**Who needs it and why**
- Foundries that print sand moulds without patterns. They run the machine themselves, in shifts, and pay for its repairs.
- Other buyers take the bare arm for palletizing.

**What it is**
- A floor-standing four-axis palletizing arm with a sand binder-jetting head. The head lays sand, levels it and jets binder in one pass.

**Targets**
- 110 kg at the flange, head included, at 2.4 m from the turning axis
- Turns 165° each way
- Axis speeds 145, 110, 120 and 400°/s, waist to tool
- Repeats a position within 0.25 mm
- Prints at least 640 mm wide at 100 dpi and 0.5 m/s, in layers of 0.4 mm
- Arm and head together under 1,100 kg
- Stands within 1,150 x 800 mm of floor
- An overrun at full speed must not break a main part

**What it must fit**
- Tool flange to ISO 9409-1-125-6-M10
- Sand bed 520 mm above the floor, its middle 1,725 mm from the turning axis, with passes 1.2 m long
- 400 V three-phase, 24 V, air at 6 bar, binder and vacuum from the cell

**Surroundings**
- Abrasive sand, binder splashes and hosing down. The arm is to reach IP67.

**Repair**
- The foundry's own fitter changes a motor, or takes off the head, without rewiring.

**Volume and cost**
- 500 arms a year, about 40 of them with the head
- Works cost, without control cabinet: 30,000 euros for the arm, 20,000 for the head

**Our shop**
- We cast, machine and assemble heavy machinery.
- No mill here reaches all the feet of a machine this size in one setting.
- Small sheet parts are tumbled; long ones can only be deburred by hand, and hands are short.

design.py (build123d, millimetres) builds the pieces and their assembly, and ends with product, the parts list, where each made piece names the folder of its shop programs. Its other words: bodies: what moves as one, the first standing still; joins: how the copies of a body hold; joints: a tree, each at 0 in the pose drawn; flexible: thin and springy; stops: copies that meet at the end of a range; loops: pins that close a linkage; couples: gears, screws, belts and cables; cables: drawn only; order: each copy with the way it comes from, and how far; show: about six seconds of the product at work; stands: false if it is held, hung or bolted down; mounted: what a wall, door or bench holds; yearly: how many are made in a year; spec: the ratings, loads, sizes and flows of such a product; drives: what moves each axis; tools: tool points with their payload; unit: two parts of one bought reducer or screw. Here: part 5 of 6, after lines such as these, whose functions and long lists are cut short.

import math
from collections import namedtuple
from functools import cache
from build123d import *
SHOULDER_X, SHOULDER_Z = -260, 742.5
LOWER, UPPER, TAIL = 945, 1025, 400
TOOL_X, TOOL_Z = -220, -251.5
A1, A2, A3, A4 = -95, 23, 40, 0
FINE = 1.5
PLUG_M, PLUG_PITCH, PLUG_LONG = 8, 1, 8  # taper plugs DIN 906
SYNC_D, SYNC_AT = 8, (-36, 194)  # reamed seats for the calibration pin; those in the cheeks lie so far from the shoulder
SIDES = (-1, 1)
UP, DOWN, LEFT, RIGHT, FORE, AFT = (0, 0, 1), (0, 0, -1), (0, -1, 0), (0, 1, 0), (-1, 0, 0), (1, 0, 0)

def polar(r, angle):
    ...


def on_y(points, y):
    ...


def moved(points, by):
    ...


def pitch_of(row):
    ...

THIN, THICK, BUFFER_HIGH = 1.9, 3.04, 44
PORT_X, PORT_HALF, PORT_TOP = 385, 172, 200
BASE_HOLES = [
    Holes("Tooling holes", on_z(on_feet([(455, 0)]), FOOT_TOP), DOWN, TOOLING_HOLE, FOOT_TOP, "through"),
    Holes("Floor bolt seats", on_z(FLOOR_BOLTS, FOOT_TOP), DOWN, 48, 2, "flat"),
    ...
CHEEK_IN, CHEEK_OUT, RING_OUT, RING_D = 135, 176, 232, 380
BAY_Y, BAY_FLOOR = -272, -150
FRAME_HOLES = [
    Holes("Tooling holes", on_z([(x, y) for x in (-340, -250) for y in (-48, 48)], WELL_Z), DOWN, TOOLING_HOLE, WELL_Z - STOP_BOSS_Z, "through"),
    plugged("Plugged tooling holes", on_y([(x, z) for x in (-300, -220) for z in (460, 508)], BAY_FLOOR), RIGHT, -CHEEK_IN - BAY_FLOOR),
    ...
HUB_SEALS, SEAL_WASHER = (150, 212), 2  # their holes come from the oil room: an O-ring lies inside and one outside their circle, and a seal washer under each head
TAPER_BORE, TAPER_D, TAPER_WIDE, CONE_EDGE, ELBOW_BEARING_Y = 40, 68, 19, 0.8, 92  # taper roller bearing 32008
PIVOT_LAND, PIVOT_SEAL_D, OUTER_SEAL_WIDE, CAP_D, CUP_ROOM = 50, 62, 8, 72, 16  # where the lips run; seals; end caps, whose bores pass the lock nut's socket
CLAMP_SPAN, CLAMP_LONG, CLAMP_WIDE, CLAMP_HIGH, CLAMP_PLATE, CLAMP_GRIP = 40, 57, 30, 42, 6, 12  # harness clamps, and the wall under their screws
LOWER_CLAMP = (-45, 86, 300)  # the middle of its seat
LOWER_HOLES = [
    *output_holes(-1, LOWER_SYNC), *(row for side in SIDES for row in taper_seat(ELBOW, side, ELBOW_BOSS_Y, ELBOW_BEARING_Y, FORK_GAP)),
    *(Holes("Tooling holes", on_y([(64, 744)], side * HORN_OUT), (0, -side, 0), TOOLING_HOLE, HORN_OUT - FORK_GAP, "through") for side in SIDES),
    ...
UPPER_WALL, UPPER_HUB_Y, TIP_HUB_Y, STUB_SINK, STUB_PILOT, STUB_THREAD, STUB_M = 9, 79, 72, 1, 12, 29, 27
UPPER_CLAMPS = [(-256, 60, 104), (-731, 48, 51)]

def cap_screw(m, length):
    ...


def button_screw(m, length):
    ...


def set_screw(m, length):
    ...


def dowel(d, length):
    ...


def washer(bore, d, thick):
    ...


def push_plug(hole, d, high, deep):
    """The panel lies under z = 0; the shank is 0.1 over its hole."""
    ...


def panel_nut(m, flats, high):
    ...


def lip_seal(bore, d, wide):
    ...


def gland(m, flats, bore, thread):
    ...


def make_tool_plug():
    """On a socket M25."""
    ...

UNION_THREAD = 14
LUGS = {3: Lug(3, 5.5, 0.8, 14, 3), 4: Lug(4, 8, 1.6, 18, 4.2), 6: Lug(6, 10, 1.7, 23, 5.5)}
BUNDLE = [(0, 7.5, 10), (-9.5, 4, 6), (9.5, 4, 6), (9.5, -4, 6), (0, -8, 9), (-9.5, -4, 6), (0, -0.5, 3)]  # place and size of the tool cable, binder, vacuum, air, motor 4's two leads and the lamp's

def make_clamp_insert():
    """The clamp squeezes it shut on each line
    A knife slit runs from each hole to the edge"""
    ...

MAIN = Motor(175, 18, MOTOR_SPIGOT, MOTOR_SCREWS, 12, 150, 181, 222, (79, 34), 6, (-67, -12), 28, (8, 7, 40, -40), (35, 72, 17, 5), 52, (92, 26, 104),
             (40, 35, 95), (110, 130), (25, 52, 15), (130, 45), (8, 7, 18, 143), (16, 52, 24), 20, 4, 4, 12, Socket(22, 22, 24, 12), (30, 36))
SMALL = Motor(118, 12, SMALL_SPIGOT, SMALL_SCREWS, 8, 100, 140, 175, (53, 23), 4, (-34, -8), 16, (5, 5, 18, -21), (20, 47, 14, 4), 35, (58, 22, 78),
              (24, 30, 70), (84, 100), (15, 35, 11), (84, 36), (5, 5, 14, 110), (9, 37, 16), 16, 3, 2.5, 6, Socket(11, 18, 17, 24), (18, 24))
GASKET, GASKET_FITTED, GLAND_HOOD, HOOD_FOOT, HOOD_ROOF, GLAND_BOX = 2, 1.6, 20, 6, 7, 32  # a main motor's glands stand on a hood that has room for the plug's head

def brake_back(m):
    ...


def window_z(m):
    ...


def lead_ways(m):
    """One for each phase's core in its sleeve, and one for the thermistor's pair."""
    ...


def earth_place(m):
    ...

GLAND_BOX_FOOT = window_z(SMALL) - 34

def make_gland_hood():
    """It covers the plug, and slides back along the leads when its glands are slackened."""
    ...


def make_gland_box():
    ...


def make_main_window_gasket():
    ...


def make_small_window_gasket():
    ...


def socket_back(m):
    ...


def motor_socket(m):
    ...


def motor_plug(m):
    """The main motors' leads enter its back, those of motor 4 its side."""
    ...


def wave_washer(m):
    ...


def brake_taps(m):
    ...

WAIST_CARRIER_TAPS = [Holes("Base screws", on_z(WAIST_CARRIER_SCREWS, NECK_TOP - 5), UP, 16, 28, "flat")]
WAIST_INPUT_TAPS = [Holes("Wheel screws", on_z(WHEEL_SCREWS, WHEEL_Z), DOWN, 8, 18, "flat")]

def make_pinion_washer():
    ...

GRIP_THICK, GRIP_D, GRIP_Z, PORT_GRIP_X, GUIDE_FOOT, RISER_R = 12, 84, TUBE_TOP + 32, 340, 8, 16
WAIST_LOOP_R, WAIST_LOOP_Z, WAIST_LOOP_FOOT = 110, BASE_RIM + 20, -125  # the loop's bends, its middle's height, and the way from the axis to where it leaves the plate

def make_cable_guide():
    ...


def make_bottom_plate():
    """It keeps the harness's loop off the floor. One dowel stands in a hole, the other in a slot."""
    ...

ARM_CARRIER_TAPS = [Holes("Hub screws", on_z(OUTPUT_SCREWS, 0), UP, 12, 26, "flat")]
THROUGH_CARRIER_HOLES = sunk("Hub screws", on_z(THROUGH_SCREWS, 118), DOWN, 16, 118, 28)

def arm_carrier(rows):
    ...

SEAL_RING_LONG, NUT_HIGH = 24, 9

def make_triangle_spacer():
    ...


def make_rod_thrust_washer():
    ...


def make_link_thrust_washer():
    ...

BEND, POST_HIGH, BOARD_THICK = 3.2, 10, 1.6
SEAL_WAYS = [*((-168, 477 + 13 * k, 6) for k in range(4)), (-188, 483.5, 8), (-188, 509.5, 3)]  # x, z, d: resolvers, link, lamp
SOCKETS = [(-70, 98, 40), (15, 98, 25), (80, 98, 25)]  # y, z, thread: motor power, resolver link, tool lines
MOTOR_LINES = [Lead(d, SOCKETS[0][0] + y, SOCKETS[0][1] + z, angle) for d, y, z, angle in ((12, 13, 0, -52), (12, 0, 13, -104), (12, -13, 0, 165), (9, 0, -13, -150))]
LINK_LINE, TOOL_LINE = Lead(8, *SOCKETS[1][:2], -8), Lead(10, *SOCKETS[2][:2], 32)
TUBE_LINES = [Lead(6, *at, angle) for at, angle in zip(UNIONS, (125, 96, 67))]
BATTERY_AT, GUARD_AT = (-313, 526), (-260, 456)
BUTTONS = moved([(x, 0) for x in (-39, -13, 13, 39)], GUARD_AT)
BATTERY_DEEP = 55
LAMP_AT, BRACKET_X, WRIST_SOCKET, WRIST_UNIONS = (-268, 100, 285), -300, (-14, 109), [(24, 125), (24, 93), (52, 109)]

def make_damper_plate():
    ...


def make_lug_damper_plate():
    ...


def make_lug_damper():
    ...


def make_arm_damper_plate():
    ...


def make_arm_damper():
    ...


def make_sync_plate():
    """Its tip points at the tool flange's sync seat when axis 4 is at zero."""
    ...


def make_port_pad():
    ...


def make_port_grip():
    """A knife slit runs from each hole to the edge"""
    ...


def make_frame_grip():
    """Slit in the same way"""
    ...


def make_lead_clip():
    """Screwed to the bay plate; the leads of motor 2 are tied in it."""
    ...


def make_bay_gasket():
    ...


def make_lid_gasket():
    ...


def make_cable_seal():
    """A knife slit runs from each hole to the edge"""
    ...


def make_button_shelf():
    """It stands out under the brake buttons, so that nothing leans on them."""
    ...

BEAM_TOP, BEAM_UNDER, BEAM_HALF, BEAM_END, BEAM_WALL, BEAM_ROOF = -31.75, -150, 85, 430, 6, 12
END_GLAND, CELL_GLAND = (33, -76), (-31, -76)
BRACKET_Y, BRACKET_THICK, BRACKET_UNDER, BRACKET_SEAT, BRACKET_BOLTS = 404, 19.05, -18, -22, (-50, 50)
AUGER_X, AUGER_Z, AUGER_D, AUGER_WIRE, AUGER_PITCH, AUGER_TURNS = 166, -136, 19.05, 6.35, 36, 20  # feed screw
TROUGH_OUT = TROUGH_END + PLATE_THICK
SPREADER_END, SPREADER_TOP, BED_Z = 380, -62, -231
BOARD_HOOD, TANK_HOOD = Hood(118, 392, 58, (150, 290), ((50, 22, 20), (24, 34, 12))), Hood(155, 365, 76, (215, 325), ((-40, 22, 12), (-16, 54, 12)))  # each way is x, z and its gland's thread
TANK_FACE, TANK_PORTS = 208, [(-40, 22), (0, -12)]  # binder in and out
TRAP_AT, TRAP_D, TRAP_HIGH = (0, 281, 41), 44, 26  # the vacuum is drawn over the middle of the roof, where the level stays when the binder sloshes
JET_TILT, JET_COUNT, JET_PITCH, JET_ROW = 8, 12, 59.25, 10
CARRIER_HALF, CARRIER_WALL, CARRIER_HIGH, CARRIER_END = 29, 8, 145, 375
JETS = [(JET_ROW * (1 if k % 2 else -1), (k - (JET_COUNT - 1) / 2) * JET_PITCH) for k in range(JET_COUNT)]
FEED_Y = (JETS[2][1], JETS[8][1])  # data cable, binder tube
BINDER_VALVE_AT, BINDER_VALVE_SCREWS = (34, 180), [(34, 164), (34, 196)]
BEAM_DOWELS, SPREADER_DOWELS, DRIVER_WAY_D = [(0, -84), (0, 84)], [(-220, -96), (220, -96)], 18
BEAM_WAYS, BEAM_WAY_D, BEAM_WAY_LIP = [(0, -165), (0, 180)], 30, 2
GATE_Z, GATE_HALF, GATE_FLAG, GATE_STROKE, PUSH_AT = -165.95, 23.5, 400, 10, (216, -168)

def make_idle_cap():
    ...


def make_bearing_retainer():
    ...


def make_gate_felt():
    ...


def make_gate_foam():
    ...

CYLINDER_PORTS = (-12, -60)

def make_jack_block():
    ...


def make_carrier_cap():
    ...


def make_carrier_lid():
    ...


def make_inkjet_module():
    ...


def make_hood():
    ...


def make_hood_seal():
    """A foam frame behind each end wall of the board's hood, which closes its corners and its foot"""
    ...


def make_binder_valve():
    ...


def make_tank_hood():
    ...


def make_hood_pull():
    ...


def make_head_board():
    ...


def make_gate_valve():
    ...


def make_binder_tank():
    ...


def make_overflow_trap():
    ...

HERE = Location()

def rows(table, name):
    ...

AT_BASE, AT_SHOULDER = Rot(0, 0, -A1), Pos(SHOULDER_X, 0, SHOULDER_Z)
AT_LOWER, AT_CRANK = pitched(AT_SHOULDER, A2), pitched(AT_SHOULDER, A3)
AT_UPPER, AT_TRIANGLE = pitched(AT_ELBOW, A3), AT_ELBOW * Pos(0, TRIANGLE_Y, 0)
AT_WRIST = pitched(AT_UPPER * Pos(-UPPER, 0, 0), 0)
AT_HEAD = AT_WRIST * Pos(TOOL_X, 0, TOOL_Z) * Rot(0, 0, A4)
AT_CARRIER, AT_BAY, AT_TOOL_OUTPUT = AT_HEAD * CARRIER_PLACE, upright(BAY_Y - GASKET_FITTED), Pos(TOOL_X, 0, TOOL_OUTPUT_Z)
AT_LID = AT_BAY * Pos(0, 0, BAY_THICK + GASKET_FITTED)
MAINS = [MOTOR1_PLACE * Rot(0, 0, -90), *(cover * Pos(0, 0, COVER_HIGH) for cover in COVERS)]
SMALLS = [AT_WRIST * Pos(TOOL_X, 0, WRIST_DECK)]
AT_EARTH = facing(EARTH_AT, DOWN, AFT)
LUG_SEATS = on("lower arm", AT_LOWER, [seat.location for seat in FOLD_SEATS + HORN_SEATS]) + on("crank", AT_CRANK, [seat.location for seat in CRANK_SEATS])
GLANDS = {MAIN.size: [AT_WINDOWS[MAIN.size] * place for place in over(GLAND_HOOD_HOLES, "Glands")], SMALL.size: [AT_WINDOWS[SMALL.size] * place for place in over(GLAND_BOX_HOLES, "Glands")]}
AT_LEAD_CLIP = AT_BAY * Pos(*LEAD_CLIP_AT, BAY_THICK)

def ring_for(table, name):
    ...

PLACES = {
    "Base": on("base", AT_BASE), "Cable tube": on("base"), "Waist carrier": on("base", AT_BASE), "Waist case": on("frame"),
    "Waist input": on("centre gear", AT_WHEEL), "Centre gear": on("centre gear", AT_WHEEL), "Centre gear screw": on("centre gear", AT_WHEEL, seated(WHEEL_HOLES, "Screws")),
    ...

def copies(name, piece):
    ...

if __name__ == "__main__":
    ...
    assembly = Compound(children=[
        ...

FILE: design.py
        *copies("Inkjet module", make_inkjet_module()),  # Inkjet module
        *copies("Carrier lid", make_carrier_lid()),  # Carrier lid
        *copies("Carrier cap", make_carrier_cap()),  # Carrier cap
        *copies("Carrier cover screw", button_screw(4, 10)),  # Carrier cover screw
        *copies("Ledge screw", cap_screw(6, 16)),  # Ledge screw
        *copies("Hood", make_hood()),  # Hood
        *copies("Hood screw", button_screw(5, 10)),  # Hood screw
        *copies("Hood pull", make_hood_pull()),  # Hood pull
        *copies("Pull screw", button_screw(4, 8)),  # Pull screw
        *copies("Hood cable gland", gland(20, 24, 10, 9)),  # Hood cable gland
        *copies("Hood cable nut", panel_nut(20, 24, 3)),  # Hood cable nut
        *copies("Hood tube gland", gland(12, 15, 6, 8)),  # Hood tube gland
        *copies("Hood tube nut", panel_nut(12, 15, 3)),  # Hood tube nut
        *copies("Head board", make_head_board()),  # Head board
        *copies("Gate valve", make_gate_valve()),  # Gate valve
        *copies("Valve screw", cap_screw(4, 25)),  # Valve screw
        *copies("Binder tank", make_binder_tank()),  # Binder tank
        *copies("Tank screw", cap_screw(4, 10)),  # Tank screw
        *copies("Tank hood", make_tank_hood()),  # Tank hood
        *copies("Idle cap", make_idle_cap()),  # Idle cap
        *copies("Bearing retainer", make_bearing_retainer()),  # Bearing retainer
        *copies("Damper plate", make_damper_plate()),  # Damper plate
        *copies("Rod thrust washer", make_rod_thrust_washer()),  # Rod thrust washer
        *copies("Link thrust washer", make_link_thrust_washer()),  # Link thrust washer
        *copies("Bay gasket", make_bay_gasket()),  # Bay gasket
        *copies("Lid gasket", make_lid_gasket()),  # Lid gasket
        *copies("Cable seal", make_cable_seal()),  # Cable seal
        *copies("Through carrier", arm_carrier(THROUGH_CARRIER_HOLES)),  # Through carrier
        *copies("Through screw", cap_screw(16, 120)),  # Through screw
        *copies("Drain O-ring", ring_for(BASE_HOLES, "Drain seal")),  # Drain O-ring
        *copies("Sync cap", push_plug(SYNC_D, 26, 8, 10)),  # Sync cap
        *copies("Stop screw", cap_screw(10, 30)),  # Stop screw
        *copies("Taper plug", set_screw(PLUG_M, PLUG_LONG)),  # Taper plug
        *copies("Port grip", make_port_grip()),  # Port grip
        *copies("Frame grip", make_frame_grip()),  # Frame grip
        *copies("Cable guide", make_cable_guide()),  # Cable guide
        *copies("Guide screw", cap_screw(6, 16)),  # Guide screw
        *copies("Lead clip", make_lead_clip()),  # Lead clip
        *copies("Clip screw", button_screw(4, 8)),  # Clip screw
        *copies("Tool plug", make_tool_plug()),  # Tool plug
        *copies("Gland hood", make_gland_hood()),  # Gland hood
        *copies("Gland box", make_gland_box()),  # Gland box
        *copies("Main window gasket", make_main_window_gasket()),  # Main window gasket
        *copies("Main window screw", button_screw(4, 14)),  # Main window screw
        *copies("Main socket", motor_socket(MAIN)),  # Main socket
        *copies("Main plug", motor_plug(MAIN)),  # Main plug
        *copies("Main socket screw", cap_screw(3, 8)),  # Main socket screw
        *copies("Main wave washer", wave_washer(MAIN)),  # Main wave washer
        *copies("Small window gasket", make_small_window_gasket()),  # Small window gasket
        *copies("Small window screw", cap_screw(4, 40)),  # Small window screw
        *copies("Small socket", motor_socket(SMALL)),  # Small socket
        *copies("Small plug", motor_plug(SMALL)),  # Small plug
        *copies("Small socket screw", cap_screw(3, 8)),  # Small socket screw
        *copies("Small wave washer", wave_washer(SMALL)),  # Small wave washer
        *copies("Pinion washer", make_pinion_washer()),  # Pinion washer
        *copies("Pinion screw", cap_screw(12, 35)),  # Pinion screw
        *copies("Arm gear screw", cap_screw(12, 65)),  # Arm gear screw
        *copies("Tool gear screw", cap_screw(6, 25)),  # Tool gear screw
        *copies("Lug damper plate", make_lug_damper_plate()),  # Lug damper plate
        *copies("Lug damper", make_lug_damper()),  # Lug damper
        *copies("Lug screw", button_screw(6, 10)),  # Lug screw
        *copies("Outer seal", lip_seal(PIVOT_LAND, TAPER_D, OUTER_SEAL_WIDE)),  # Outer seal
        *copies("Triangle spacer", make_triangle_spacer()),  # Triangle spacer
        *copies("Gate felt", make_gate_felt()),  # Gate felt
        *copies("Beam plug", push_plug(DRIVER_WAY_D, 21, 1.5, BEAM_WALL)),  # Beam plug
        *copies("Spreader dowel", dowel(6, 20)),  # Spreader dowel
        *copies("Bar washer", washer(5.3, 10, 1)),  # Bar washer
        *copies("Jack block", make_jack_block()),  # Jack block
        *copies("Jack screw", set_screw(5, 20)),  # Jack screw
        *copies("Module screw", cap_screw(3, 10)),  # Module screw
        *copies("Hood seal", make_hood_seal()),  # Hood seal
        *copies("Binder valve", make_binder_valve()),  # Binder valve
        *copies("Overflow trap", make_overflow_trap()),  # Overflow trap
        *copies("Gate foam", make_gate_foam()),  # Gate foam
        *copies("Clamp insert", make_clamp_insert()),  # Clamp insert
        *copies("Arm damper plate", make_arm_damper_plate()),  # Arm damper plate
        *copies("Arm damper", make_arm_damper()),  # Arm damper
        *copies("Seal washer", washer(16, 25, SEAL_WASHER)),  # Seal washer
        *copies("Inner hub O-ring", ring_for(LOWER_HOLES, "Inner seal")),  # Inner hub O-ring
        *copies("Outer hub O-ring", ring_for(LOWER_HOLES, "Outer seal")),  # Outer hub O-ring
        *copies("Sync plate", make_sync_plate()),  # Sync plate
        *copies("Sync screw", cap_screw(4, 8)),  # Sync screw
        *copies("Blanking screw", button_screw(6, 8)),  # Blanking screw

        *copies("Button shelf", make_button_shelf()),  # Button shelf
        *copies("Port pad", make_port_pad()),  # Port pad
        *copies("Bottom plate", make_bottom_plate()),  # Bottom plate
        *copies("Bottom screw, thread lock", button_screw(6, 12)),  # Bottom screw, thread lock
        *copies("Bottom dowel", dowel(6, 20)),  # Bottom dowel
    ])


# ---------------------------------------------------------------- the product
IRON, CAST_ALU, STEEL, ALLOY, STAINLESS = "ductile iron", "aluminium A356", "steel C45", "alloy steel 42CrMo4", "stainless steel 304"
ALU, PROFILE, SHEET, SHEET_ALU = "aluminium 6061-T6", "aluminium 6063-T6", "steel DC01", "aluminium 5052-H32"
WHITE, DARK, URETHANE, IVORY = "#e9e7de paint", "#3a3a38 paint", "TPU", "#e4e0d0 plastic"
WAIST_UNIT = "hollow cycloidal reducer with main bearings and seals, size 320C, 35.6:1, 3136 N m"
ARM_UNIT = "cycloidal reducer with main bearings and seals, size 320E, 171:1, 3136 N m"
TOOL_UNIT = "cycloidal reducer with main bearings and seals, size 40E, 57:1, 412 N m"
MAIN_TORQUE, SMALL_TORQUE, OVERLOAD, EFFICIENCY = 22, 4.2, 2.5, 0.8


def thread(male, d, pitch, z0, z1):
    return {"male": male, "d": d, "pitch": pitch, "from": [0, 0, z0], "to": [0, 0, z1]}


def taps(table):
    return [{"male": False, "d": row.d, "pitch": pitch_of(row), "from": list(p), "to": list(Vector(p) + Vector(row.into) * row.depth)} for row in table for p in row.at]


def stub_threads(stub):
    return [thread(True, STUB_M, 2, -STUB_PILOT - STUB_THREAD, -STUB_PILOT - 3), thread(True, TAPER_BORE, FINE, stub.nut - 1, stub.nut + NUT_HIGH + 1)]


def made(name, material, finish, threads=None):
    return {"folder": name.lower().replace(" ", "_"), "material": material, "finish": finish, **({"threads": threads} if threads else {})}


def bought(name, material, finish, grams, threads=None):
    return {"bought": name, "material": material, "finish": finish, "grams": grams, **({"threads": threads} if threads else {})}


def named(name, *numbers):
    return [f"{name}-{k}" for k in numbers or range(1, len(PLACES[name]) + 1)]


def point(place, *local):
    return [round(v, 3) for v in (place * Pos(*local or (0, 0, 0))).position]


def direction(place, way):
    return [round(v, 6) for v in (place * Pos(*way)).position - place.position]


def hinge(name, base, moves, place, way=LEFT, span=None, **more):
    return {"name": name, "type": "hinge", "on": base, "moves": moves, "at": point(place), "axis": direction(place, way), **({"range": list(span)} if span else {}), **more}


def drive(joint, size, number, torque, ratio, speed):
    rated = round(torque * ratio * EFFICIENCY, -1)
    return {"joint": joint, "by": [f"{size} stator-{number}", f"{size} rotor-{number}"], "rated": rated, "peak": rated * OVERLOAD, "speed": speed, "brake": True}


def pressed(name, hosts, first=1):
    return [[f"{name}-{k}", host, "press"] for k, host in enumerate(hosts, first)]


def motor_joins(size):
    """The stator is shrunk in, between the frame's shoulder and the flange's rim; at 100 C its fit still holds over twenty times its peak torque."""
    pairs = [("stator", "frame"), ("shield", "frame"), ("rotor", "shaft"), ("resolver rotor", "shaft"), ("seal", "flange"), ("front bearing outer", "flange"), ("flange", "frame"),
             ("front bearing inner", "shaft"), ("rear bearing inner", "shaft"), ("plug", "socket")]
    return [join for part, host in pairs for join in pressed(f"{size} {part}", named(f"{size} {host}"))]


JOINS = [
    *motor_joins("Main"), *motor_joins("Small"), *pressed("Outer seal", ["Lower arm-1"] * 2 + ["Triangle-1"]), *pressed("Rod thrust washer", ["Drive rod-1"] * 4),
    ["Tube seal-1", "Frame-1", "press"], *pressed("Taper cup", ["Lower arm-1"] * 2 + ["Wrist housing-1"] * 2 + ["Triangle-1"] * 2), *pressed("Pivot seal", ["Lower arm-1"] * 2 + ["Wrist housing-1"] * 2),
    *pressed("End cap", ["Wrist housing-1"] * 2 + ["Triangle-1"]), *pressed("Rod pin", ["Crank-1", "Upper arm-1"]), *pressed("Rod bush", ["Crank-1", "Upper arm-1"]), *pressed("Rod bush", named("Rod pin")),
    *pressed("Rod bearing outer", ["Drive rod-1"] * 2), *pressed("Rod bearing inner", named("Rod pin")), *pressed("Link pin", ["Frame-1", "Triangle-1", "Triangle-1", "Wrist housing-1"]),
    *pressed("Link bearing outer", ["Rear rod-1"] * 2 + ["Front rod-1"] * 2), *pressed("Auger bearing inner", ["Auger shaft-1"] * 2),
    *pressed("Auger seal", ["Trough cap-1", "Idle cap-1"]),
    *pressed("Dowel", ["Adapter-1", "Tool carrier-1", "Adapter-1", "Adapter-1"]), *pressed("Spreader dowel", ["Spreader plate-1"] * 2), *pressed("Beam plug", ["Beam-1"] * 6),
    *([grommet, "Beam-1", "snap"] for grommet in named("Beam grommet")), *pressed("Clamp insert", named("Harness clamp")),
    ["Cable seal-1", "Frame-1", "press"], ["Damper-1", "Damper plate-1", "glue"], *([pad, steel, "glue"] for name in ("Lug damper", "Arm damper") for pad, steel in zip(named(name), named(name + " plate"))),
    ["Gate foam-1", "Trough-1", "glue"], ["Gate felt-1", "Gate foam-1", "glue"], ["Port pad-1", "Box lid-1", "glue"], *([seal, "Hood-1", "glue"] for seal in named("Hood seal")),
    ["Port grip-1", "Base-1", "press"], ["Frame grip-1", "Cable guide-1", "press"], ["Sync cap-1", "Base-1", "press"], ["Tool plug-1", "Signal socket-3", "press"], *pressed("Bottom dowel", ["Base-1"] * 2),
    ["Auger flight-1", "Auger shaft-1", "weld"],  # TIG tacks, one a turn, not a seam
]


def put(names, way=None, travel=0, place=HERE):
    return {"put": names, **({"from": direction(place, way), "travel": travel} if way else {})}


def group(name, *steps):
    return {"group": name, "steps": list(steps)}


def slid(name, numbers=(), travel=40, *others):
    """Steps for copies that come in along their own z axis, with the other parts of their unit; those that come the same way share a step."""
    steps = {}
    for k in numbers or range(1, len(PLACES[name]) + 1):
        way = tuple(direction(PLACES[name][k - 1][1], UP if travel > 0 else DOWN))
        steps.setdefault((way, k * bool(others)), []).extend(f"{part}-{k}" for part in (name, *others))
    return [put(names, way, abs(travel)) for (way, _), names in steps.items()]


def motor_steps(size, m, k, gear, *gear_screw):
    """The motor is built and tested by itself; the harness's plug and its hood come when it is on the robot."""
    one = lambda part, travel, *others: slid(f"{size} {part}", [k], travel, *(f"{size} {other}" for other in others))
    each = lambda part, count, travel: slid(f"{size} {part}", range(count * (k - 1) + 1, count * k + 1), travel)
    at, case, name = PLACES[f"{size} shaft"][k - 1][1], PLACES[f"{size} frame"][k - 1][1], f"{size.lower()} motor {k}"
    return [group(name + " rotor", put(named(f"{size} shaft", k)), *one("rotor", 180), *one("front bearing outer", -100, "front bearing inner"), *one("rear bearing outer", 100, "rear bearing inner"),
                  put(named(f"{size} brake key", k), AFT, 15, at)),
            group(name + " flange", put(named(f"{size} flange", k)), *one("seal", 15)),
            group(name, put(named(f"{size} frame", k)), *one("stator", -100), *one("shield", 90), *one("wave washer", -120), put([f"@{name} rotor"], DOWN, 220, at),
                  *slid(f"{size} frame O-ring", [2 * k - 1], 100), put([f"@{name} flange"], DOWN, 120, at), *each("tie screw", 4, 40), *one("earth lug", 80), *one("earth screw", 80),
                  *one("brake", 80, "brake disc"), *each("brake screw", 3, 70), *one("resolver rotor", 40), *one("resolver", 40), *each("resolver screw", 2, 30),
                  put(named(f"{size} frame O-ring", 2 * k), UP, 30, at), *one("cover", 50), *each("cover screw", 4, 60), put(named(f"{size} socket", k), LEFT, 30, case), *each("socket screw", 2, 20),
                  put(named(f"{size} key", k), AFT, 15, at), put([gear], DOWN, 70, at), *gear_screw, *one("spigot O-ring", 150)),
            put([f"@{name}"], UP, 140, at), *each("mounting screw", 4, m.length), put(named(f"{size} plug", k), LEFT, 25, case), *one("window gasket", 30),
            *slid("Gland hood" if m is MAIN else "Gland box", [k], 30), *each("window screw", 2, 45), *each("gland", 2, 15)]


def taper_steps(*numbers):
    return slid("Taper cup", numbers, 150, "Taper cone")


def damper_steps(name, *numbers):
    """Each is bonded to its plate, and screwed on through its own holes."""
    first = 2 * len(LUG_SEATS) * (name == "Arm damper")
    return [step for k in numbers for step in (group(f"{name.lower()} {k}", put(named(name + " plate", k)), *slid(name, [k], 10)), put([f"@{name.lower()} {k}"], UP, 20, PLACES[name][k - 1][1]),
                                               *slid("Lug screw", (first + 2 * k - 1, first + 2 * k), 60))]


def clamp_steps(k, place, *path):
    return [group(f"clamp {k}", put(named("Harness clamp", k)), *slid("Clamp insert", [k], 35)), {"put": [f"@clamp {k}"], "path": [direction(place, move) for move in path]}, *slid("Clamp screw", (2 * k - 1, 2 * k), 70)]


def link_cover(*numbers):
    return [*slid("Link washer", numbers, 25), *slid("Link screw", numbers, 90)]


ORDER = [
    put(["Base-1"]), *slid("Bottom dowel", (), 20), *slid("Earth lug", (), 20), *slid("Earth screw", (), 20), *slid("Drain O-ring", (), 10), *slid("Drain coupling", [4], 15), *slid("Sync cap", (), 15), *slid("Cable tube"), *slid("Tube O-ring", (), 200),
    group("waist reducer", put(["Waist case-1", "Waist carrier-1", "Waist input-1"]), *slid("Waist O-ring", (), 90), *slid("Centre gear", (), 30), *slid("Centre gear screw")),
    group("frame", put(["Frame-1"]), put(["Tube seal-1"], UP, 20), put(["@waist reducer"], DOWN, 120), *slid("Waist screw", (), 50), put(["Stop pin-1"], DOWN, 65), *slid("Stop screw"), *slid("Link pin", [1], 25),
          *slid("Taper plug", range(1, 5), 130), *damper_steps("Arm damper", 1, 2)),
    put(["@frame"], UP, 220), *slid("Carrier screw", (), 55), *slid("Cable guide", (), 20), *slid("Guide screw", (), 25), *slid("Frame grip", (), 20),
    # The crank is screwed on through the open bore of the left cheek, and the lower arm from outside, through its reducer.
    group("crank", put(["Crank-1"]), *damper_steps("Lug damper", 5, 6)), put(["@crank"], UP, 450), put(["Arm case-2", "Arm carrier-1"], RIGHT, 120), *slid("Hub screw", (), 64),
    group("lower arm", put(["Lower arm-1"]), *slid("Pivot seal", (1, 2), 60), *slid("Damper plate", (), 20), *slid("Damper", (), 20), *slid("Damper screw"), *damper_steps("Lug damper", 1, 2, 3, 4),
          *slid("Inner hub O-ring", (), 10), *slid("Outer hub O-ring", (), 10), *clamp_steps(1, AT_LOWER, (0, -10, 0), (0, 0, 230), (0, 120, 0))), put(["@lower arm"], UP, 450, AT_LOWER),
    put(["Arm case-1", "Through carrier-1"], LEFT, 120), *slid("Seal washer"), *slid("Through screw", (), 150),
    *slid("Cover O-ring", (), -40), *slid("Gearbox cover"), *slid("Reducer screw", (), 70), *slid("Oil plug", (), 15), *slid("Drain coupling", (1, 2, 3), 15),
    *motor_steps("Main", MAIN, 1, "Pinion-1", *slid("Pinion washer", (), 10), *slid("Pinion screw")),
    *(step for k in (1, 2) for step in motor_steps("Main", MAIN, k + 1, f"Arm input gear-{k}", *slid("Arm gear screw", [k], 90))),
    group("upper arm", put(["Upper arm-1"]), *clamp_steps(2, AT_UPPER, (0, -36, 0), (190, 0, 0), (0, 0, -200)), *clamp_steps(3, AT_UPPER, (0, -24, 0), (-140, 0, -20), (0, 0, 140)), *slid("Blanking screw", (), 15)),
    put(["@upper arm"], UP, 250, AT_LOWER), *slid("Elbow shaft", (), 100), *slid("Triangle shaft", (), 100), *taper_steps(1, 2), *slid("Outer seal", (1, 2), -140), *slid("Seal ring", (1, 2), 140), *slid("Lock nut", [1], 30),
    group("drive rod", put(["Drive rod-1"]), *slid("Rod bearing outer", (), 45, "Rod bearing inner"), *slid("Rod thrust washer", (), 10)),
    put(["@drive rod"], AFT, 150, AT_CRANK), *slid("Rod pin", (), -105), *slid("Rod bush"),
    group("wrist", put(["Wrist housing-1"]), *slid("Pivot seal", (3, 4), 60), *slid("Taper plug", [5], 15), *slid("Link pin", [4], 25), *slid("Link thrust washer", [4]),
          group("tool reducer", put(["Tool case-1", "Tool carrier-1"]), *slid("Dowel", [2], -15), *slid("Tool O-ring"), *slid("Taper plug", [6], 30)),
          put(["@tool reducer"], DOWN, 60), *slid("Tool case screw"), *slid("Sync plate", (), 10), *slid("Sync screw", (), 15),
          *motor_steps("Small", SMALL, 1, "Tool input gear-1", *slid("Tool gear screw")),
          group("cable bracket", put(["Cable bracket-1"]), *slid("Signal socket", [3], 30), *slid("Signal socket nut", [3], 25), *slid("Bulkhead union", (4, 5, 6), 30), *slid("Union nut", (4, 5, 6), 25)),
          put(["@cable bracket"], LEFT, 20), put(["Lamp bracket-1"], UP, 90), *slid("Bracket screw", (), 20), *slid("Lamp body", [1], 20, "Lamp lens"), *slid("Panel nut", [5], 15)),
    put(["@wrist"], FORE, 150), *slid("Wrist shaft", (), 110), *taper_steps(3, 4), *slid("Lock nut", (2, 3), 30), *slid("End cap", (1, 2), 15),
    put(["Tool flange-1"], DOWN, 20), *slid("Flange screw", (), 70),
    group("front rod", put(["Front rod-1"]), *slid("Link bearing outer", (3, 4), 40, "Link bearing inner")), put(["@front rod"], RIGHT, 60), *link_cover(4), put(["Seal ring-3"], RIGHT, 110),
    group("triangle", put(["Triangle-1"]), *taper_steps(5), *slid("Outer seal", [3], -20), *slid("Link pin", (2, 3), 25), *slid("Link thrust washer", (2, 3))),
    put(["@triangle"], RIGHT, 110), *slid("Triangle spacer", (), -80), *taper_steps(6), *slid("Lock nut", [4]), *slid("End cap", [3], 15), *link_cover(3),
    *slid("Link thrust washer", [1]), group("rear rod", put(["Rear rod-1"]), *slid("Link bearing outer", (1, 2), 40, "Link bearing inner")), put(["@rear rod"], RIGHT, 60), *link_cover(1, 2),
    *slid("Cable seal", (), 130), *slid("Standoff", range(1, 5), 130), *slid("Resolver board", (), 130), *slid("Board screw", range(1, 5), 130),
    group("bay plate", put(["Bay plate-1"]), *slid("Brake button", (), 25), *slid("Panel nut", range(1, 5), 22), *slid("Button guard", (), 15), *slid("Button shelf", (), 10), *slid("Guard screw", (), 15),
          *slid("Lead clip", (), 10), *slid("Clip screw", (), 30)),
    *slid("Bay gasket", (), 10), put(["@bay plate"], LEFT, 30), *slid("Bay screw", (), 20), *slid("Lid gasket", (), 10),
    group("battery", put(["Battery lid-1"]), *slid("Battery", (), -10), *slid("Battery screw", (), 12)), put(["@battery"], LEFT, 60), *slid("Battery lid screw", (), 12),
    group("connector box", put(["Connector box-1"]), *slid("Power socket", (), 30), *slid("Signal socket", (1, 2), 30), *slid("Power socket nut", (), 25), *slid("Signal socket nut", (1, 2), 25),
          *slid("Bulkhead union", (1, 2, 3), 30), *slid("Union nut", (1, 2, 3), 25)),
    *slid("Port grip", (), 50), *slid("Bottom plate", (), -15), *slid("Bottom screw, thread lock", (), 15),
    put(["@connector box"], AFT, 40, AT_BASE), *slid("Box screw", range(1, 5), 20), *slid("Box lid", (), 10), *slid("Box screw", range(5, 8), 15), *slid("Port pad", (), 10),
    group("auger", put(["Auger shaft-1"]), *slid("Auger flight", (), 760)),
    *(group(name.lower(), put(named(name)), *slid("Auger seal", [k], 10)) for k, name in ((1, "Trough cap"), (2, "Idle cap"))),
    group("trough", put(["Trough-1"]), put(["Gate foam-1"], DOWN, 20), put(["Gate felt-1"], DOWN, 20), put(["@auger"], UP, 90), put(["@trough cap"], LEFT, 20, AT_HEAD), put(["@idle cap"], RIGHT, 20, AT_HEAD), *slid("Trough screw", (), 25),
          *slid("Auger bearing outer", (), -20, "Auger bearing inner"), put(["Bearing retainer-1"], RIGHT, 10, AT_HEAD), *slid("Retainer screw", (), 15),
          *slid("Gear motor", [1], -30, "Gear motor shaft"), *slid("Gear motor screw", (), 20), *slid("Set screw", (), 10),
          *(step for k, way in ((1, LEFT), (2, RIGHT)) for step in (group(f"cell {k}", put(named("Load cell", k)), put(named("Cell block", k), DOWN, 10), *slid("Cell screw", [k])), put([f"@cell {k}"], way, 140, AT_HEAD))),
          *slid("Block screw"), *slid("Cylinder", [1], -40, "Piston"), *slid("Push rod", (), 20),
          put(["Gate-1"], RIGHT, 790, AT_HEAD), *slid("Gate screw", (), 20)),
    group("jet carrier", put(["Jet carrier-1"]), *slid("Feed gland", (3, 4), 10), *slid("Inkjet module", (), 150), *slid("Module screw", (), 140), *slid("Carrier cap", [1], 10), *slid("Carrier cap", [2], -10),
          *slid("Carrier lid", (), 10), *slid("Carrier cover screw", (), 15)),
    group("spreader", put(["Spreader plate-1"]), put(["Spreader bar-1"], FORE, 10, AT_HEAD), put(named("Jack block"), FORE, 10, AT_HEAD), *slid("Bar washer", (), 10), *slid("Bar screw", (), 25),
          *slid("Jack screw", (), 25), *slid("Spreader dowel", (), 25), *slid("Side dam", [1], 10), *slid("Side dam", [2], -10), *slid("Dam screw", (), 15)),
    group("head", put(["Beam-1"]), *slid("Beam cap", (), 10), *slid("Head screw", range(1, 9), 25), *slid("Cap gland", (), 15), *slid("Cap plug", (), 15), *slid("Feed gland", (1, 2, 5, 6), 10), *slid("Beam grommet", (), 20),
          put(["@spreader"], AFT, 20, AT_HEAD), *slid("Head screw", range(9, 17), 25), put(["@jet carrier"], FORE, 40, AT_HEAD), *slid("Ledge screw", (), 20),
          put(named("Trough bracket"), UP, 100), *slid("Trough bracket screw", (1, 2, 4, 5), 45), put(["@trough"], AFT, 130, AT_HEAD), *slid("Trough bracket screw", (3, 6), 40),
          *slid("Standoff", range(5, 9), 10), *slid("Head board", (), 10), *slid("Board screw", range(5, 9), 12), *slid("Gate valve", (), 10), *slid("Valve screw", (), 30), *slid("Binder tank", (), 10), *slid("Overflow trap", (), 10),
          *slid("Binder valve", (), 10), *slid("Tank screw", (), 15), group("adapter", put(["Adapter-1"]), *slid("Dowel", [1], 15), *slid("Dowel", (3, 4), -15)), put(["@adapter"], UP, 20), *slid("Adapter screw", range(7, 11), 50),
          *(step for k, name, way, glands in ((1, "Hood", LEFT, (("cable", [1]), ("tube", [1]))), (2, "Tank hood", RIGHT, [("tube", (2, 3))])) for step in (
              group(f"hood {k}", put(named(name)), put(named("Hood pull", k), way, 10, AT_HEAD), *slid("Pull screw", (2 * k - 1, 2 * k), 12),
                    *(fitting for line, numbers in glands for part in ("gland", "nut") for fitting in slid(f"Hood {line} {part}", numbers, 12)),
                    *[{"put": named("Hood seal", n), "path": [direction(AT_HEAD, move) for move in ((0, y, 0), (0, 0, -120))]} for n, y in ((1, -12), (2, 12))] * (k == 1)),
              put([f"@hood {k}"], UP, 120))),
          *slid("Hood screw", (), 15)),
    put(["@head"], DOWN, 100), *slid("Adapter screw", range(1, 7), 230), *slid("Beam plug", (), 15), *slid("Tool plug", (), 25),
]


def cable(d, finish, *stretches):
    """Stretches are (body, place, points); a point is (x, y, z), with its direction after it where that is set."""
    stops = [(body, Vector(point(place, *p[:3])), direction(place, p[3]) if len(p) > 3 else None) for body, place, points in stretches for p in points]
    through = []
    for k, (body, at, way) in enumerate(stops):
        before, after = stops[max(k - 1, 0)][1], stops[min(k + 1, len(stops) - 1)][1]
        mean = sum(((b - a).normalized() for a, b in ((before, at), (at, after)) if a != b), Vector())
        through.append([body, list(at), way or [round(v, 4) for v in mean.normalized()]])
    return {"d": d, "finish": finish, "through": through}


def riser(line, way, bend):
    """From the back of a socket or union through the grip in the base, round the loop on the bottom plate, up the tube of axis 1, and through the grip on the frame.
    Over that it bends aside, under the crank's lowest reach."""
    (u, v), (up, aside), r, top = polar(RISER_R, line.angle), polar(RISER_R, line.angle - WAIST_LOOP_FOOT), WAIST_LOOP_R, GRIP_Z + GRIP_THICK + 1
    loop = [(r + x, r + y, WAIST_LOOP_Z + up, (*polar(1, a - 90), 0)) for a in (90, 45, 0, -45) for x, y in [polar(r - aside, a)]]
    return [("base", AT_BASE, [(x, line.y, line.z, FORE) for x in (PORT_X - 22, PORT_GRIP_X - 6)]),
            ("base", AT_BASE * Rot(0, 0, WAIST_LOOP_FOOT), [*loop, *swept((r, WAIST_LOOP_Z + r), r - up, aside, (270, 225, 180))]),
            ("frame", HERE, [(u, v, GRIP_Z - 1, UP), (u, v, top, UP)]), ("frame", Pos(u, v, top) * Rot(0, 0, way), swept((bend, 0), bend, 0, (135, 90)))]


def into_motor(body, place, m, k):
    """In through a gland to the plug: the signal lead (0) or the power lead (1)."""
    plug = -GLAND_HOOD - GASKET_FITTED + m.socket.proud if m is MAIN else GLAND_BOX_FOOT - window_z(m) + m.gland / 2 - 1
    return [(body, place * GLANDS[m.size][k], [(0, 0, 1.2 * m.gland + 4, DOWN), (0, 0, plug, DOWN)])]


def motor_cores(body, place, m):
    """From the back of the socket, each in a loop that lets the cover be lifted: three phases and the thermistor to the stator, earth to its screw, and the brake's and the resolver's leads."""
    top, gap, lug, back, z, r = brake_back(m), (m.bore + m.brake[0]) / 4, LUGS[m.earth], socket_back(m), window_z(m) + m.gland / 2 - 3, 3 * m.core + 0.5
    loop = lambda x: [(x, back, z, RIGHT), (x, r - gap + 2, z, RIGHT), (x, 2 * r - gap + 2, z - r, DOWN), (x, r - gap + 2, z - 2 * r, LEFT)]
    return [*(cable(d, BLACK, (body, place, [*loop(0.7 * x), (x, y, z - 3 * r - 1, DOWN), (x, y, m.stator[2], DOWN)])) for d, (x, y) in zip((m.core, m.core, m.core, 2), lead_ways(m))),
            cable(lug.tube - 1, EARTH, (body, place, [(m.socket.half - 5, back, z - 6, RIGHT), (*polar(0.72 * gap, -48), z - 6, AFT), (*polar(gap, -36), top - 4, DOWN), (*polar(gap, -34), m.shield[1] + 16)]),
                  (body, place * earth_place(m), [(lug.long - lug.wide / 2, 0, lug.tube / 2, FORE)])),
            cable(2, BLACK, (body, place, [(5 - m.socket.half, back, z - 6, RIGHT), (*polar(0.4 * m.brake[0], -135), z - 6), (*polar(0.44 * m.brake[0], -165), top, DOWN)])),
            cable(3, BLACK, (body, place, [(0, back, z - 8, RIGHT), (-0.4 * gap, -0.5 * gap, z - 4), (-0.7 * gap, -0.2 * gap, top + 14, RIGHT), (-m.resolver[1] / 2, 0, top + 10, AFT)]))]


def through_seal(k, way=RIGHT):
    x, z, _ = SEAL_WAYS[k]
    return [(x, y, z, way) for y in (BAY_FLOOR - 2, 2 - CHEEK_IN)[::way[1]]]


def from_board(k):
    return "frame", HERE, [(-244, PLUG_Y, SEAL_WAYS[k][1], LEFT), (-215, -192, SEAL_WAYS[k][1], AFT), *through_seal(k)]


def swept(centre, r, y, angles):
    """Points of a bend about (x, z), in the order of their angles."""
    way = math.copysign(90, angles[1] - angles[0])
    return [(centre[0] + x, y, centre[1] + z, (u, 0, v)) for a in angles for (x, z), (u, v) in [(polar(r, a), polar(1, a + way))]]


def up_the_arms(k):
    """As one of the bundle's seven, through its three clamps: in a bow behind the elbow's axis, which is its slack there, and on through the axis of the wrist."""
    v, u, _ = BUNDLE[k]
    (x0, y0, z0), half = LOWER_CLAMP, CLAMP_WIDE / 2 + 2
    clamps = [(x + s * half, y - CLAMP_HIGH / 2 + u, z + v, FORE) for x, y, z in UPPER_CLAMPS for s in (1, -1)]
    return [("frame", HERE, [(-235 + v, u, 590)]),
            ("lower arm", AT_LOWER, [(v - 15, u, 0), *((x0 + v, y0 - CLAMP_HIGH / 2 + u, z0 + s * half, UP) for s in SIDES), (v - 48, u + 30, 520), (v - 32, u, 720), (v + 4, u, 825)]),
            ("upper arm", AT_UPPER, [*swept((-30, 20), 76 + v, u, (-30, 30, 90)), *clamps, (-860, u + 4, 30 + v), (15 - UPPER, u, WRIST_WAY_Z + v, FORE)])]


def wrist_loop(k):
    """The service loop in front of the wrist's axis: it pays out as the upper arm rises."""
    v, u, _ = BUNDLE[k]
    return "upper arm", AT_UPPER, swept((-UPPER - 25, WRIST_WAY_Z + LOOP_R), LOOP_R - v, u, (270, 210, 150))


def to_bracket(k, y, z):
    """The arm's harness ends at the back of a socket or union on the wrist."""
    return [*up_the_arms(k), wrist_loop(k), ("wrist", AT_WRIST, [(-165, (y + BUNDLE[k][1]) / 2, z), (BRACKET_X - THICK + 40, y, z, FORE), (BRACKET_X - THICK + 22, y, z, FORE)])]


def from_bracket(y, z, out=13):
    """The head's line hangs in a loop that has the slack for a third of a turn of axis 4 each way."""
    return "wrist", AT_WRIST, [(BRACKET_X - THICK - out, y, z, FORE), (-435, y, 62), (-470, y, -60, DOWN)]


def past_the_clip(z):
    return "frame", AT_LEAD_CLIP, [(8, z, 12, FORE), (-8, z, 12, FORE)]


def into_hood(side, k, *inside):
    """Through a gland, which takes the loop's pull."""
    size = (BOARD_HOOD, TANK_HOOD)[side > 0]
    (x, z, m), way = size.ways[k], (0, side, 0)
    x, tip = side * x, size.inner - 1.2 * m - 1
    return "head", AT_HEAD, [(-195, side * 20, 80 + 11 * k), (x - 75, side * (tip - 44), z + 6), (x, side * tip, z, way), (x, side * (size.inner + 10), z, way), *inside]


def through_roof(k, dx, dy, way=DOWN):
    return [(BEAM_WAYS[k][0] + dx, BEAM_WAYS[k][1] + dy, BEAM_TOP - z, way) for z in (6, BEAM_ROOF + 4)[::-way[2]]]


def down_the_beam(k, dx):
    """From a hood through the beam, and over to the jets."""
    feed = FEED_Y[k]
    return [("head", AT_HEAD, [*through_roof(k, dx, 0), (25, feed, BEAM_UNDER + 16, DOWN), (25, feed, BEAM_UNDER - 18, DOWN), (-15, feed, -200, FORE)]),
            ("head", AT_CARRIER, [(CARRIER_HALF + 22, feed, 34, FORE), (8 - JET_ROW, feed, 34, FORE)])]


def out_of_the_cap(dx, dz, *beyond):
    x, z = END_GLAND[0] + dx, END_GLAND[1] + dz
    return "head", AT_HEAD, [*through_roof(0, dx + 5, dz), (x, -250, z, LEFT), (x, -BEAM_END + 5, z, LEFT), (x, -BEAM_END - 36, z, LEFT), *beyond]


def cell_lead(side):
    x, z, way = -side * CELL_GLAND[0], CELL_GLAND[1], (0, side, 0)
    return "head", AT_HEAD, [(x, side * (BEAM_END - 10), z, way), (x, side * (BEAM_END + 26), z, way), (x + 30, side * (BEAM_END + 52), z + 18, AFT), (110, side * 462, -52), (150, side * (BRACKET_Y + 9.5), -50, (0, -side, 0))]


# Supply rails, all from the cabinet, which fuses each. Its two stop channels cut motor power, brakes and tool power; springs then shut the sand gate's valve and the binder valve.
#   motor power, 3 x 400 V, 12 A rated and 30 A peak an axis: drives -> power socket -> one 4 x 2.5 + 2 x 0.75 mm2 lead to each main motor's plug, 4 x 1 + 2 x 0.5 to motor 4's;
#     each lead's earth core ends on a screw of its own in the motor, and one more on the base
#   brakes, 24 V 1 A each, with a varistor at the coil: a relay contact an axis -> the same leads. By hand, on a rail that the cabinet feeds only in service mode:
#     signal socket 1 -> fuse on the resolver board -> button -> blocking diode and suppressor -> a pair in the resolver's lead -> brake
#   logic, 24 V 0.5 A with RS-422 at 10 Mbit/s: signal socket 1 -> resolver board -> one screened lead to each motor's plug (resolver, winding thermistor), and the lamp;
#     with this rail off, the 3.6 V battery pulses the resolvers and keeps the turn counters
#   tool, 24 V 5 A with RS-422 at 10 Mbit/s and the path's position as A/B pulses: signal socket 2 -> signal socket 3 on the wrist -> tool plug -> head board -> gear motor (1.7 A),
#     gate valve, binder valve, twelve jet modules in two chains (2 A), two load cells, tank level
#   air at 6 bar: unions 1, 4 -> gate valve -> cylinder. Binder: unions 2, 5 -> header tank -> binder valve, open only on a pass -> jets.
#     Vacuum, 31 mbar: unions 3, 6 -> overflow trap -> tank's roof. Its level switch holds the binder (1.13 g/cm3) 235 mm over the nozzles, which leaves -5 mbar there.
# The six leads through axis 1 are robot torsion cable (PUR sheath, cores in PTFE tape, wrapped screens) for 360 degrees a metre each way and moving bends of 7.5 diameters.
BLACK, GREY, BLUE, AMBER, EARTH = "black rubber", "#8c8f94 plastic", "#3558b0 plastic", "#b99a55 plastic", "#9fb820 plastic"
PLUG_Y = BAY_FLOOR - POST_HIGH - 8
WRIST_WAY_Z, LOOP_R = 2, 48
TANK_ENDS = [*on_y(TANK_PORTS[:1], TANK_FACE), *moved([TRAP_AT], (0, -TRAP_D / 2 - 8, TRAP_HIGH / 2))]
CABLES = [
    cable(12, WHITE, *riser(MOTOR_LINES[0], -100, 40), ("frame", HERE, [(-18, -208, 488), (-50, -296, 560, UP)]), *into_motor("frame", MAINS[0], MAIN, 1)),
    cable(12, WHITE, *riser(MOTOR_LINES[1], -120, 40), ("frame", HERE, [(-42, -110, 516), (-48, -236, 516)]), past_the_clip(5), ("frame", HERE, [(-170, -380, 496), (-228, -486, 510)]), *into_motor("frame", MAINS[1], MAIN, 1)),
    cable(12, WHITE, *riser(MOTOR_LINES[2], 160, 40), ("frame", HERE, [(-205, 150, 466, RIGHT), (-245, 340, 470), (-272, 496, 510)]), *into_motor("frame", MAINS[2], MAIN, 1)),
    cable(9, BLACK, *riser(MOTOR_LINES[3], 190, 45), *up_the_arms(4), ("wrist", AT_WRIST, [(-45, -14, -36), (-105, -44, -70), (-165, -68, -78)]), *into_motor("wrist", SMALLS[0], SMALL, 1)),
    cable(4, EARTH, ("base", AT_BASE, [(PORT_X - 22, *SOCKETS[0][:2], FORE), (PORT_GRIP_X - 6, *SOCKETS[0][:2], FORE), (295, SOCKETS[0][0] - 10, 135)]),
          ("base", AT_BASE * AT_EARTH, [(34, 0, 8), (LUGS[6].long - 5, 0, LUGS[6].tube / 2, FORE)])),
    cable(8, BLACK, *riser(LINK_LINE, 205, 35), ("frame", HERE, [(-165, -85, 480), *through_seal(4, LEFT), (-225, -202, 486), (-300, -202, 496, FORE), (-345, PLUG_Y, 497, RIGHT)])),
    cable(6, WHITE, from_board(0), ("frame", HERE, [(-120, -96, 484, AFT), (-44, -150, 486), (-44, -232, 520), (-62, -268, 600)]), *into_motor("frame", MAINS[0], MAIN, 0)),
    cable(6, WHITE, from_board(1), ("frame", HERE, [(-120, -100, 496, AFT), (-58, -150, 500), (-58, -250, 501)]), past_the_clip(-7), ("frame", HERE, [(-190, -385, 486), (-262, -492, 514)]), *into_motor("frame", MAINS[1], MAIN, 0)),
    cable(6, WHITE, from_board(2), ("frame", HERE, [(-190, -20, 470), (-240, 150, 470, RIGHT), (-226, 340, 470), (-240, 496, 506)]), *into_motor("frame", MAINS[2], MAIN, 0)),
    cable(6, BLACK, from_board(3), ("frame", HERE, [(-185, -60, 525)]), *up_the_arms(5), ("wrist", AT_WRIST, [(-38, -10, -44), (-105, -42, -82), (-185, -70, -88)]), *into_motor("wrist", SMALLS[0], SMALL, 0)),
    cable(10, GREY, *riser(TOOL_LINE, 165, 50), *to_bracket(0, *WRIST_SOCKET)),
    cable(10, GREY, from_bracket(*WRIST_SOCKET, 60), into_hood(-1, 0, (-42, -219, -12, DOWN))),
    cable(6, AMBER, *riser(TUBE_LINES[0], 165, 20), *to_bracket(3, *WRIST_UNIONS[0])),
    cable(6, AMBER, from_bracket(*WRIST_UNIONS[0]), into_hood(-1, 1, (30, -190, 12), (54, -236, -10, LEFT))),
    *(line for k, finish in enumerate((AMBER, GREY)) for line in (
        cable(6, finish, *riser(TUBE_LINES[k + 1], 195 - 40 * k, 55 - 10 * k), ("frame", HERE, [(-130, 22 + 8 * k, 548)]), *to_bracket(k + 1, *WRIST_UNIONS[k + 1])),
        cable(6, finish, from_bracket(*WRIST_UNIONS[k + 1]), into_hood(1, k, (*TANK_ENDS[k], RIGHT))))),
    cable(3, BLACK, ("frame", HERE, [(-303, PLUG_Y, 461, LEFT), (-275, -210, 480), (-215, -210, 505), *through_seal(5), (-200, -40, 540)]), *up_the_arms(6), wrist_loop(6),
          ("wrist", AT_WRIST, [(-125, 20, 100), (-200, 48, 170), (-280, 50, 222), (-304, 78, 232, RIGHT), (-284, 100, 242), (*LAMP_AT[:2], LAMP_AT[2] - 12, UP)])),

    *(cable(3, BLACK, ("frame", HERE, [(x, BAY_Y + 13.7, z, RIGHT), (x - 8, -226, z + 3 * k), (-345, -190, 473 + 2.5 * k), (-345, PLUG_Y, 471 + 2.5 * k, RIGHT)])) for k, (x, z) in enumerate(BUTTONS)),
    cable(3, BLACK, ("frame", AT_LID, [(*BATTERY_AT, -BATTERY_DEEP, DOWN)]), ("frame", HERE, [(-277, PLUG_Y, 528, RIGHT)])),
    *(core for body, place, m in [*(("frame", place, MAIN) for place in MAINS), ("wrist", SMALLS[0], SMALL)] for core in motor_cores(body, place, m)),
    cable(6, BLACK, ("head", AT_HEAD, [(-24, -219, -12, UP), (-16, -196, 10)]), *down_the_beam(0, -6)),
    cable(6, AMBER, ("head", AT_HEAD, [(TANK_PORTS[1][0], TANK_FACE, TANK_PORTS[1][1], LEFT), (BINDER_VALVE_AT[0] - 10, BINDER_VALVE_AT[1] + 5, TANK_PORTS[1][1], AFT)])),
    cable(6, AMBER, ("head", AT_HEAD, [(BINDER_VALVE_AT[0] - 10, BINDER_VALVE_AT[1] - 4, -17, FORE)]), *down_the_beam(1, 0)),
    cable(3, BLACK, ("head", AT_HEAD, [(20, -277, -14, UP), (18, -246, 14), (2, -184, 4), *through_roof(0, 6, -7), (-12, -60, -84), (-12, 110, -84),
                                       *through_roof(1, -2, -8, UP), (4, 172, 2), (BINDER_VALVE_AT[0] - 9, BINDER_VALVE_AT[1], 10, AFT)])),
    *(cable(4, BLUE, ("head", AT_HEAD, [(50 + 8 * k, -236, -24, RIGHT), (34, -190 + 6 * k, -12)]), out_of_the_cap(2, 5 * k - 2.5, (130, -478 + 6 * k, -74), (245, -TROUGH_OUT + port, -100), (234, -TROUGH_OUT + port, PUSH_AT[1] + 5, DOWN)))
      for k, port in enumerate(CYLINDER_PORTS)),
    cable(4, BLACK, ("head", AT_HEAD, [(-6, -219, -12, UP), (0, -194, 6)]), out_of_the_cap(-2.5, 0, (80, -505, -105), (AUGER_X - 21, -505, AUGER_Z, AFT))),
    cable(3, BLACK, ("head", AT_HEAD, [(-44, -359, -14, UP), (-30, -330, 6), (10, -216, 0), (8, -190, -10), *through_roof(0, 0, -7), (-20, -240, -80)]), cell_lead(-1)),
    cable(3, BLACK, ("head", AT_HEAD, [(-18, -359, -14, UP), (-12, -330, 10), (-4, -216, 4), (-2, -186, -6), *through_roof(0, 0, 8), (20, -60, -90), (40, 200, -90)]), cell_lead(1)),
    cable(3, BLACK, ("head", AT_HEAD, [(22, -262, -16, AFT), (45, -262, -14, AFT)])),
    # The link pairs leave the tool cable and the jets' cable where their sheaths end, at the power plugs.
    cable(3, GREY, ("head", AT_HEAD, [(-46, -219, -12, UP), (-50, -232, 4), (-58, -262, 4), (-65, -287, -14, DOWN)])),
    cable(3, BLACK, ("head", AT_HEAD, [(20, -329, -14, UP), (6, -290, 14), (-14, -240, 12), (-20, -219, -12, DOWN)])),
    cable(3, BLACK, ("head", AT_HEAD, [(20, -289, -14, UP), (16, -250, 10), (-6, -186, 0), *through_roof(0, -6, -7), (-20, -60, -80), (-20, 110, -80),
                                       *through_roof(1, -7, 0, UP), (-10, 190, -6), (-14, TANK_FACE, 0, RIGHT)])),
    *(cable(3, finish, ("head", AT_CARRIER, [(x0, y0 + 20, z), (x1, y1 - 20, z)])) for (x0, y0), (x1, y1) in zip(JETS, JETS[1:]) for finish, z in ((BLACK, 130), (AMBER, 108))),
]

BED_REACH, BED_HIGH, PASS_HALF = 1725, 520, 600  # the bed's middle from axis 1, its top over the floor, and half a pass


def over_bed(along, lift=0):
    """The four axes for a place on a straight, level pass, with the head square to it and the trough ahead."""
    reach, high = math.hypot(BED_REACH, along) + SHOULDER_X + TOOL_X, BED_HIGH + lift - BED_Z - TOOL_Z - SHOULDER_Z
    span, turn = math.hypot(reach, high), math.degrees(math.atan2(along, BED_REACH))
    rise = math.atan2(high, reach) + math.acos((LOWER ** 2 + span ** 2 - UPPER ** 2) / (2 * LOWER * span))
    dip = math.asin((LOWER * math.sin(rise) - high) / UPPER)
    angles = turn - A1, 90 - math.degrees(rise) - A2, math.degrees(dip) - A3, 90 - turn - A4
    return {f"axis {k}": round(angle, 2) for k, angle in enumerate(angles, 1)}


product = {
    "name": "Four-axis palletizing arm with a sand binder-jetting head",
    "yearly": 500,  # arms of this type; a few dozen of them get this head
    "pieces": {
        "Base": made("Base", IRON, WHITE),
        "Cable tube": made("Cable tube", STEEL, "steel"),
        "Waist carrier": bought(WAIST_UNIT, "steel", "steel", 48000, taps(WAIST_CARRIER_TAPS)),
        "Waist case": bought(WAIST_UNIT, "steel", WHITE, 27000),
        "Waist input": bought(WAIST_UNIT, "steel", "steel", 5000, taps(WAIST_INPUT_TAPS)),
        "Centre gear": made("Centre gear", ALLOY, "steel"),
        "Centre gear screw": {"bought": "ISO4762 M8x30"},
        "Carrier screw": {"bought": "ISO4762 M16x50"},
        "Waist screw": {"bought": "ISO4762 M12x45", "finish": WHITE},
        "Connector box": made("Connector box", "galvanised steel DX51D", "zinc steel"),
        "Box lid": made("Box lid", "galvanised steel DX51D", "zinc steel"),
        "Box screw": {"bought": "ISO7380 M6x12"},
        "Power socket": bought("bulkhead socket M40, 24 poles, 600 V 30 A, keyed", "brass", "nickel", 260, [thread(True, 40, FINE, 0, -22)]),
        "Power socket nut": bought("hex lock nut M40x1.5", "brass", "nickel", 25, [thread(False, 40, FINE, 0, 5)]),
        "Signal socket": bought("bulkhead socket M25, 19 poles, 60 V 8 A, keyed", "brass", "nickel", 110, [thread(True, 25, FINE, 0, -22)]),
        "Signal socket nut": bought("hex lock nut M25x1.5", "brass", "nickel", 9, [thread(False, 25, FINE, 0, 3.5)]),
        "Bulkhead union": bought("push-in bulkhead union M14x1, 6 mm tube, 10 bar", "stainless steel 316", "stainless steel", 24, [thread(True, UNION_THREAD, 1, 0, -22)]),
        "Union nut": bought("hex lock nut M14x1", "stainless steel 316", "stainless steel", 4, [thread(False, UNION_THREAD, 1, 0, 4)]),
        "Earth lug": bought("bare ring terminal 6 mm2, M6", "copper", "tin", 2.1),
        "Earth screw": {"bought": "ISO4762 M6x10"},
        "Tube O-ring": {"bought": "ORING 102x4", "material": "rubber NBR"},
        "Waist O-ring": {"bought": "ORING 344x4", "material": "rubber NBR"},
        "Frame": made("Frame", IRON, WHITE, taps(rows(FRAME_HOLES, "Plugged tooling holes"))),
        "Tube seal": bought("rotary shaft seal 100 x 120 x 12, type A, nbr", "rubber", "black rubber", 80),
        "Stop pin": made("Stop pin", "structural steel S355", WHITE),
        "Pinion": made("Pinion", ALLOY, "steel"),
        "Arm case": bought(ARM_UNIT, "steel", "steel", 15000),
        "Arm carrier": bought(ARM_UNIT, "steel", "steel", 28000, taps(ARM_CARRIER_TAPS)),
        "Arm input gear": bought(ARM_UNIT, "steel", "steel", 1100),
        "Gearbox cover": made("Gearbox cover", IRON, WHITE),
        "Cover O-ring": {"bought": "ORING 252x2.5", "material": "rubber NBR"},
        "Reducer screw": {"bought": "ISO4762 M12x65", "finish": WHITE},
        "Hub screw": {"bought": "ISO4762 M12x50", "finish": WHITE},
        "Oil plug": bought("screw plug DIN908 M20x1.5", "steel", WHITE, 40, [thread(True, 20, FINE, 0, -12)]),
        "Drain coupling": bought("oil drain coupling M20x1.5 with dust cap", "steel", "black plastic", 110, [thread(True, 20, FINE, 0, -12)]),
        "Main flange": made("Main flange", ALU, WHITE),
        "Main frame": made("Main frame", PROFILE, WHITE),
        "Main shield": made("Main shield", ALU, "aluminium"),
        "Main cover": made("Main cover", CAST_ALU, WHITE),
        "Main stator": bought("frameless servo motor 150 x 60, 400 V 4.5 kW at 2000 rpm, 3500 rpm at most, 22 N m, 55 N m peak, with thermistor", "steel", "copper", 5600),
        "Main brake": bought("spring-applied holding brake 40 N m, 24 V 24 W, bore 25, 130 x 45, with varistor and centring rim", "steel", "blackened steel", 3200, taps(brake_taps(MAIN))),
        "Main resolver": bought("frameless resolver size 21, 4 V 10 kHz 25 mA, ratio 0.28", "steel", "steel", 190),
        "Main shaft": made("Main shaft", ALLOY, "steel"),
        "Main rotor": bought("frameless servo motor 150 x 60, 400 V 4.5 kW at 2000 rpm, 3500 rpm at most, 22 N m, 55 N m peak, with thermistor", "steel", "steel", 2200),
        "Main brake disc": bought("spring-applied holding brake 40 N m, 24 V 24 W, bore 25, 130 x 45, with varistor and centring rim", "steel", "steel", 450),
        "Main resolver rotor": bought("frameless resolver size 21, 4 V 10 kHz 25 mA, ratio 0.28", "steel", "copper", 70),
        "Main key": bought("parallel key DIN6885 A 8 x 7 x 40", "steel", "steel", 17),
        "Main brake key": bought("parallel key DIN6885 A 8 x 7 x 18", "steel", "steel", 7),
        "Main front bearing outer": bought("ball bearing 6207-2RS C3, 35 x 72 x 17", "steel", "ground steel", 150),
        "Main front bearing inner": bought("ball bearing 6207-2RS C3, 35 x 72 x 17", "steel", "ground steel", 140),
        "Main rear bearing outer": bought("ball bearing 6205-2RS, 25 x 52 x 15", "steel", "ground steel", 65),
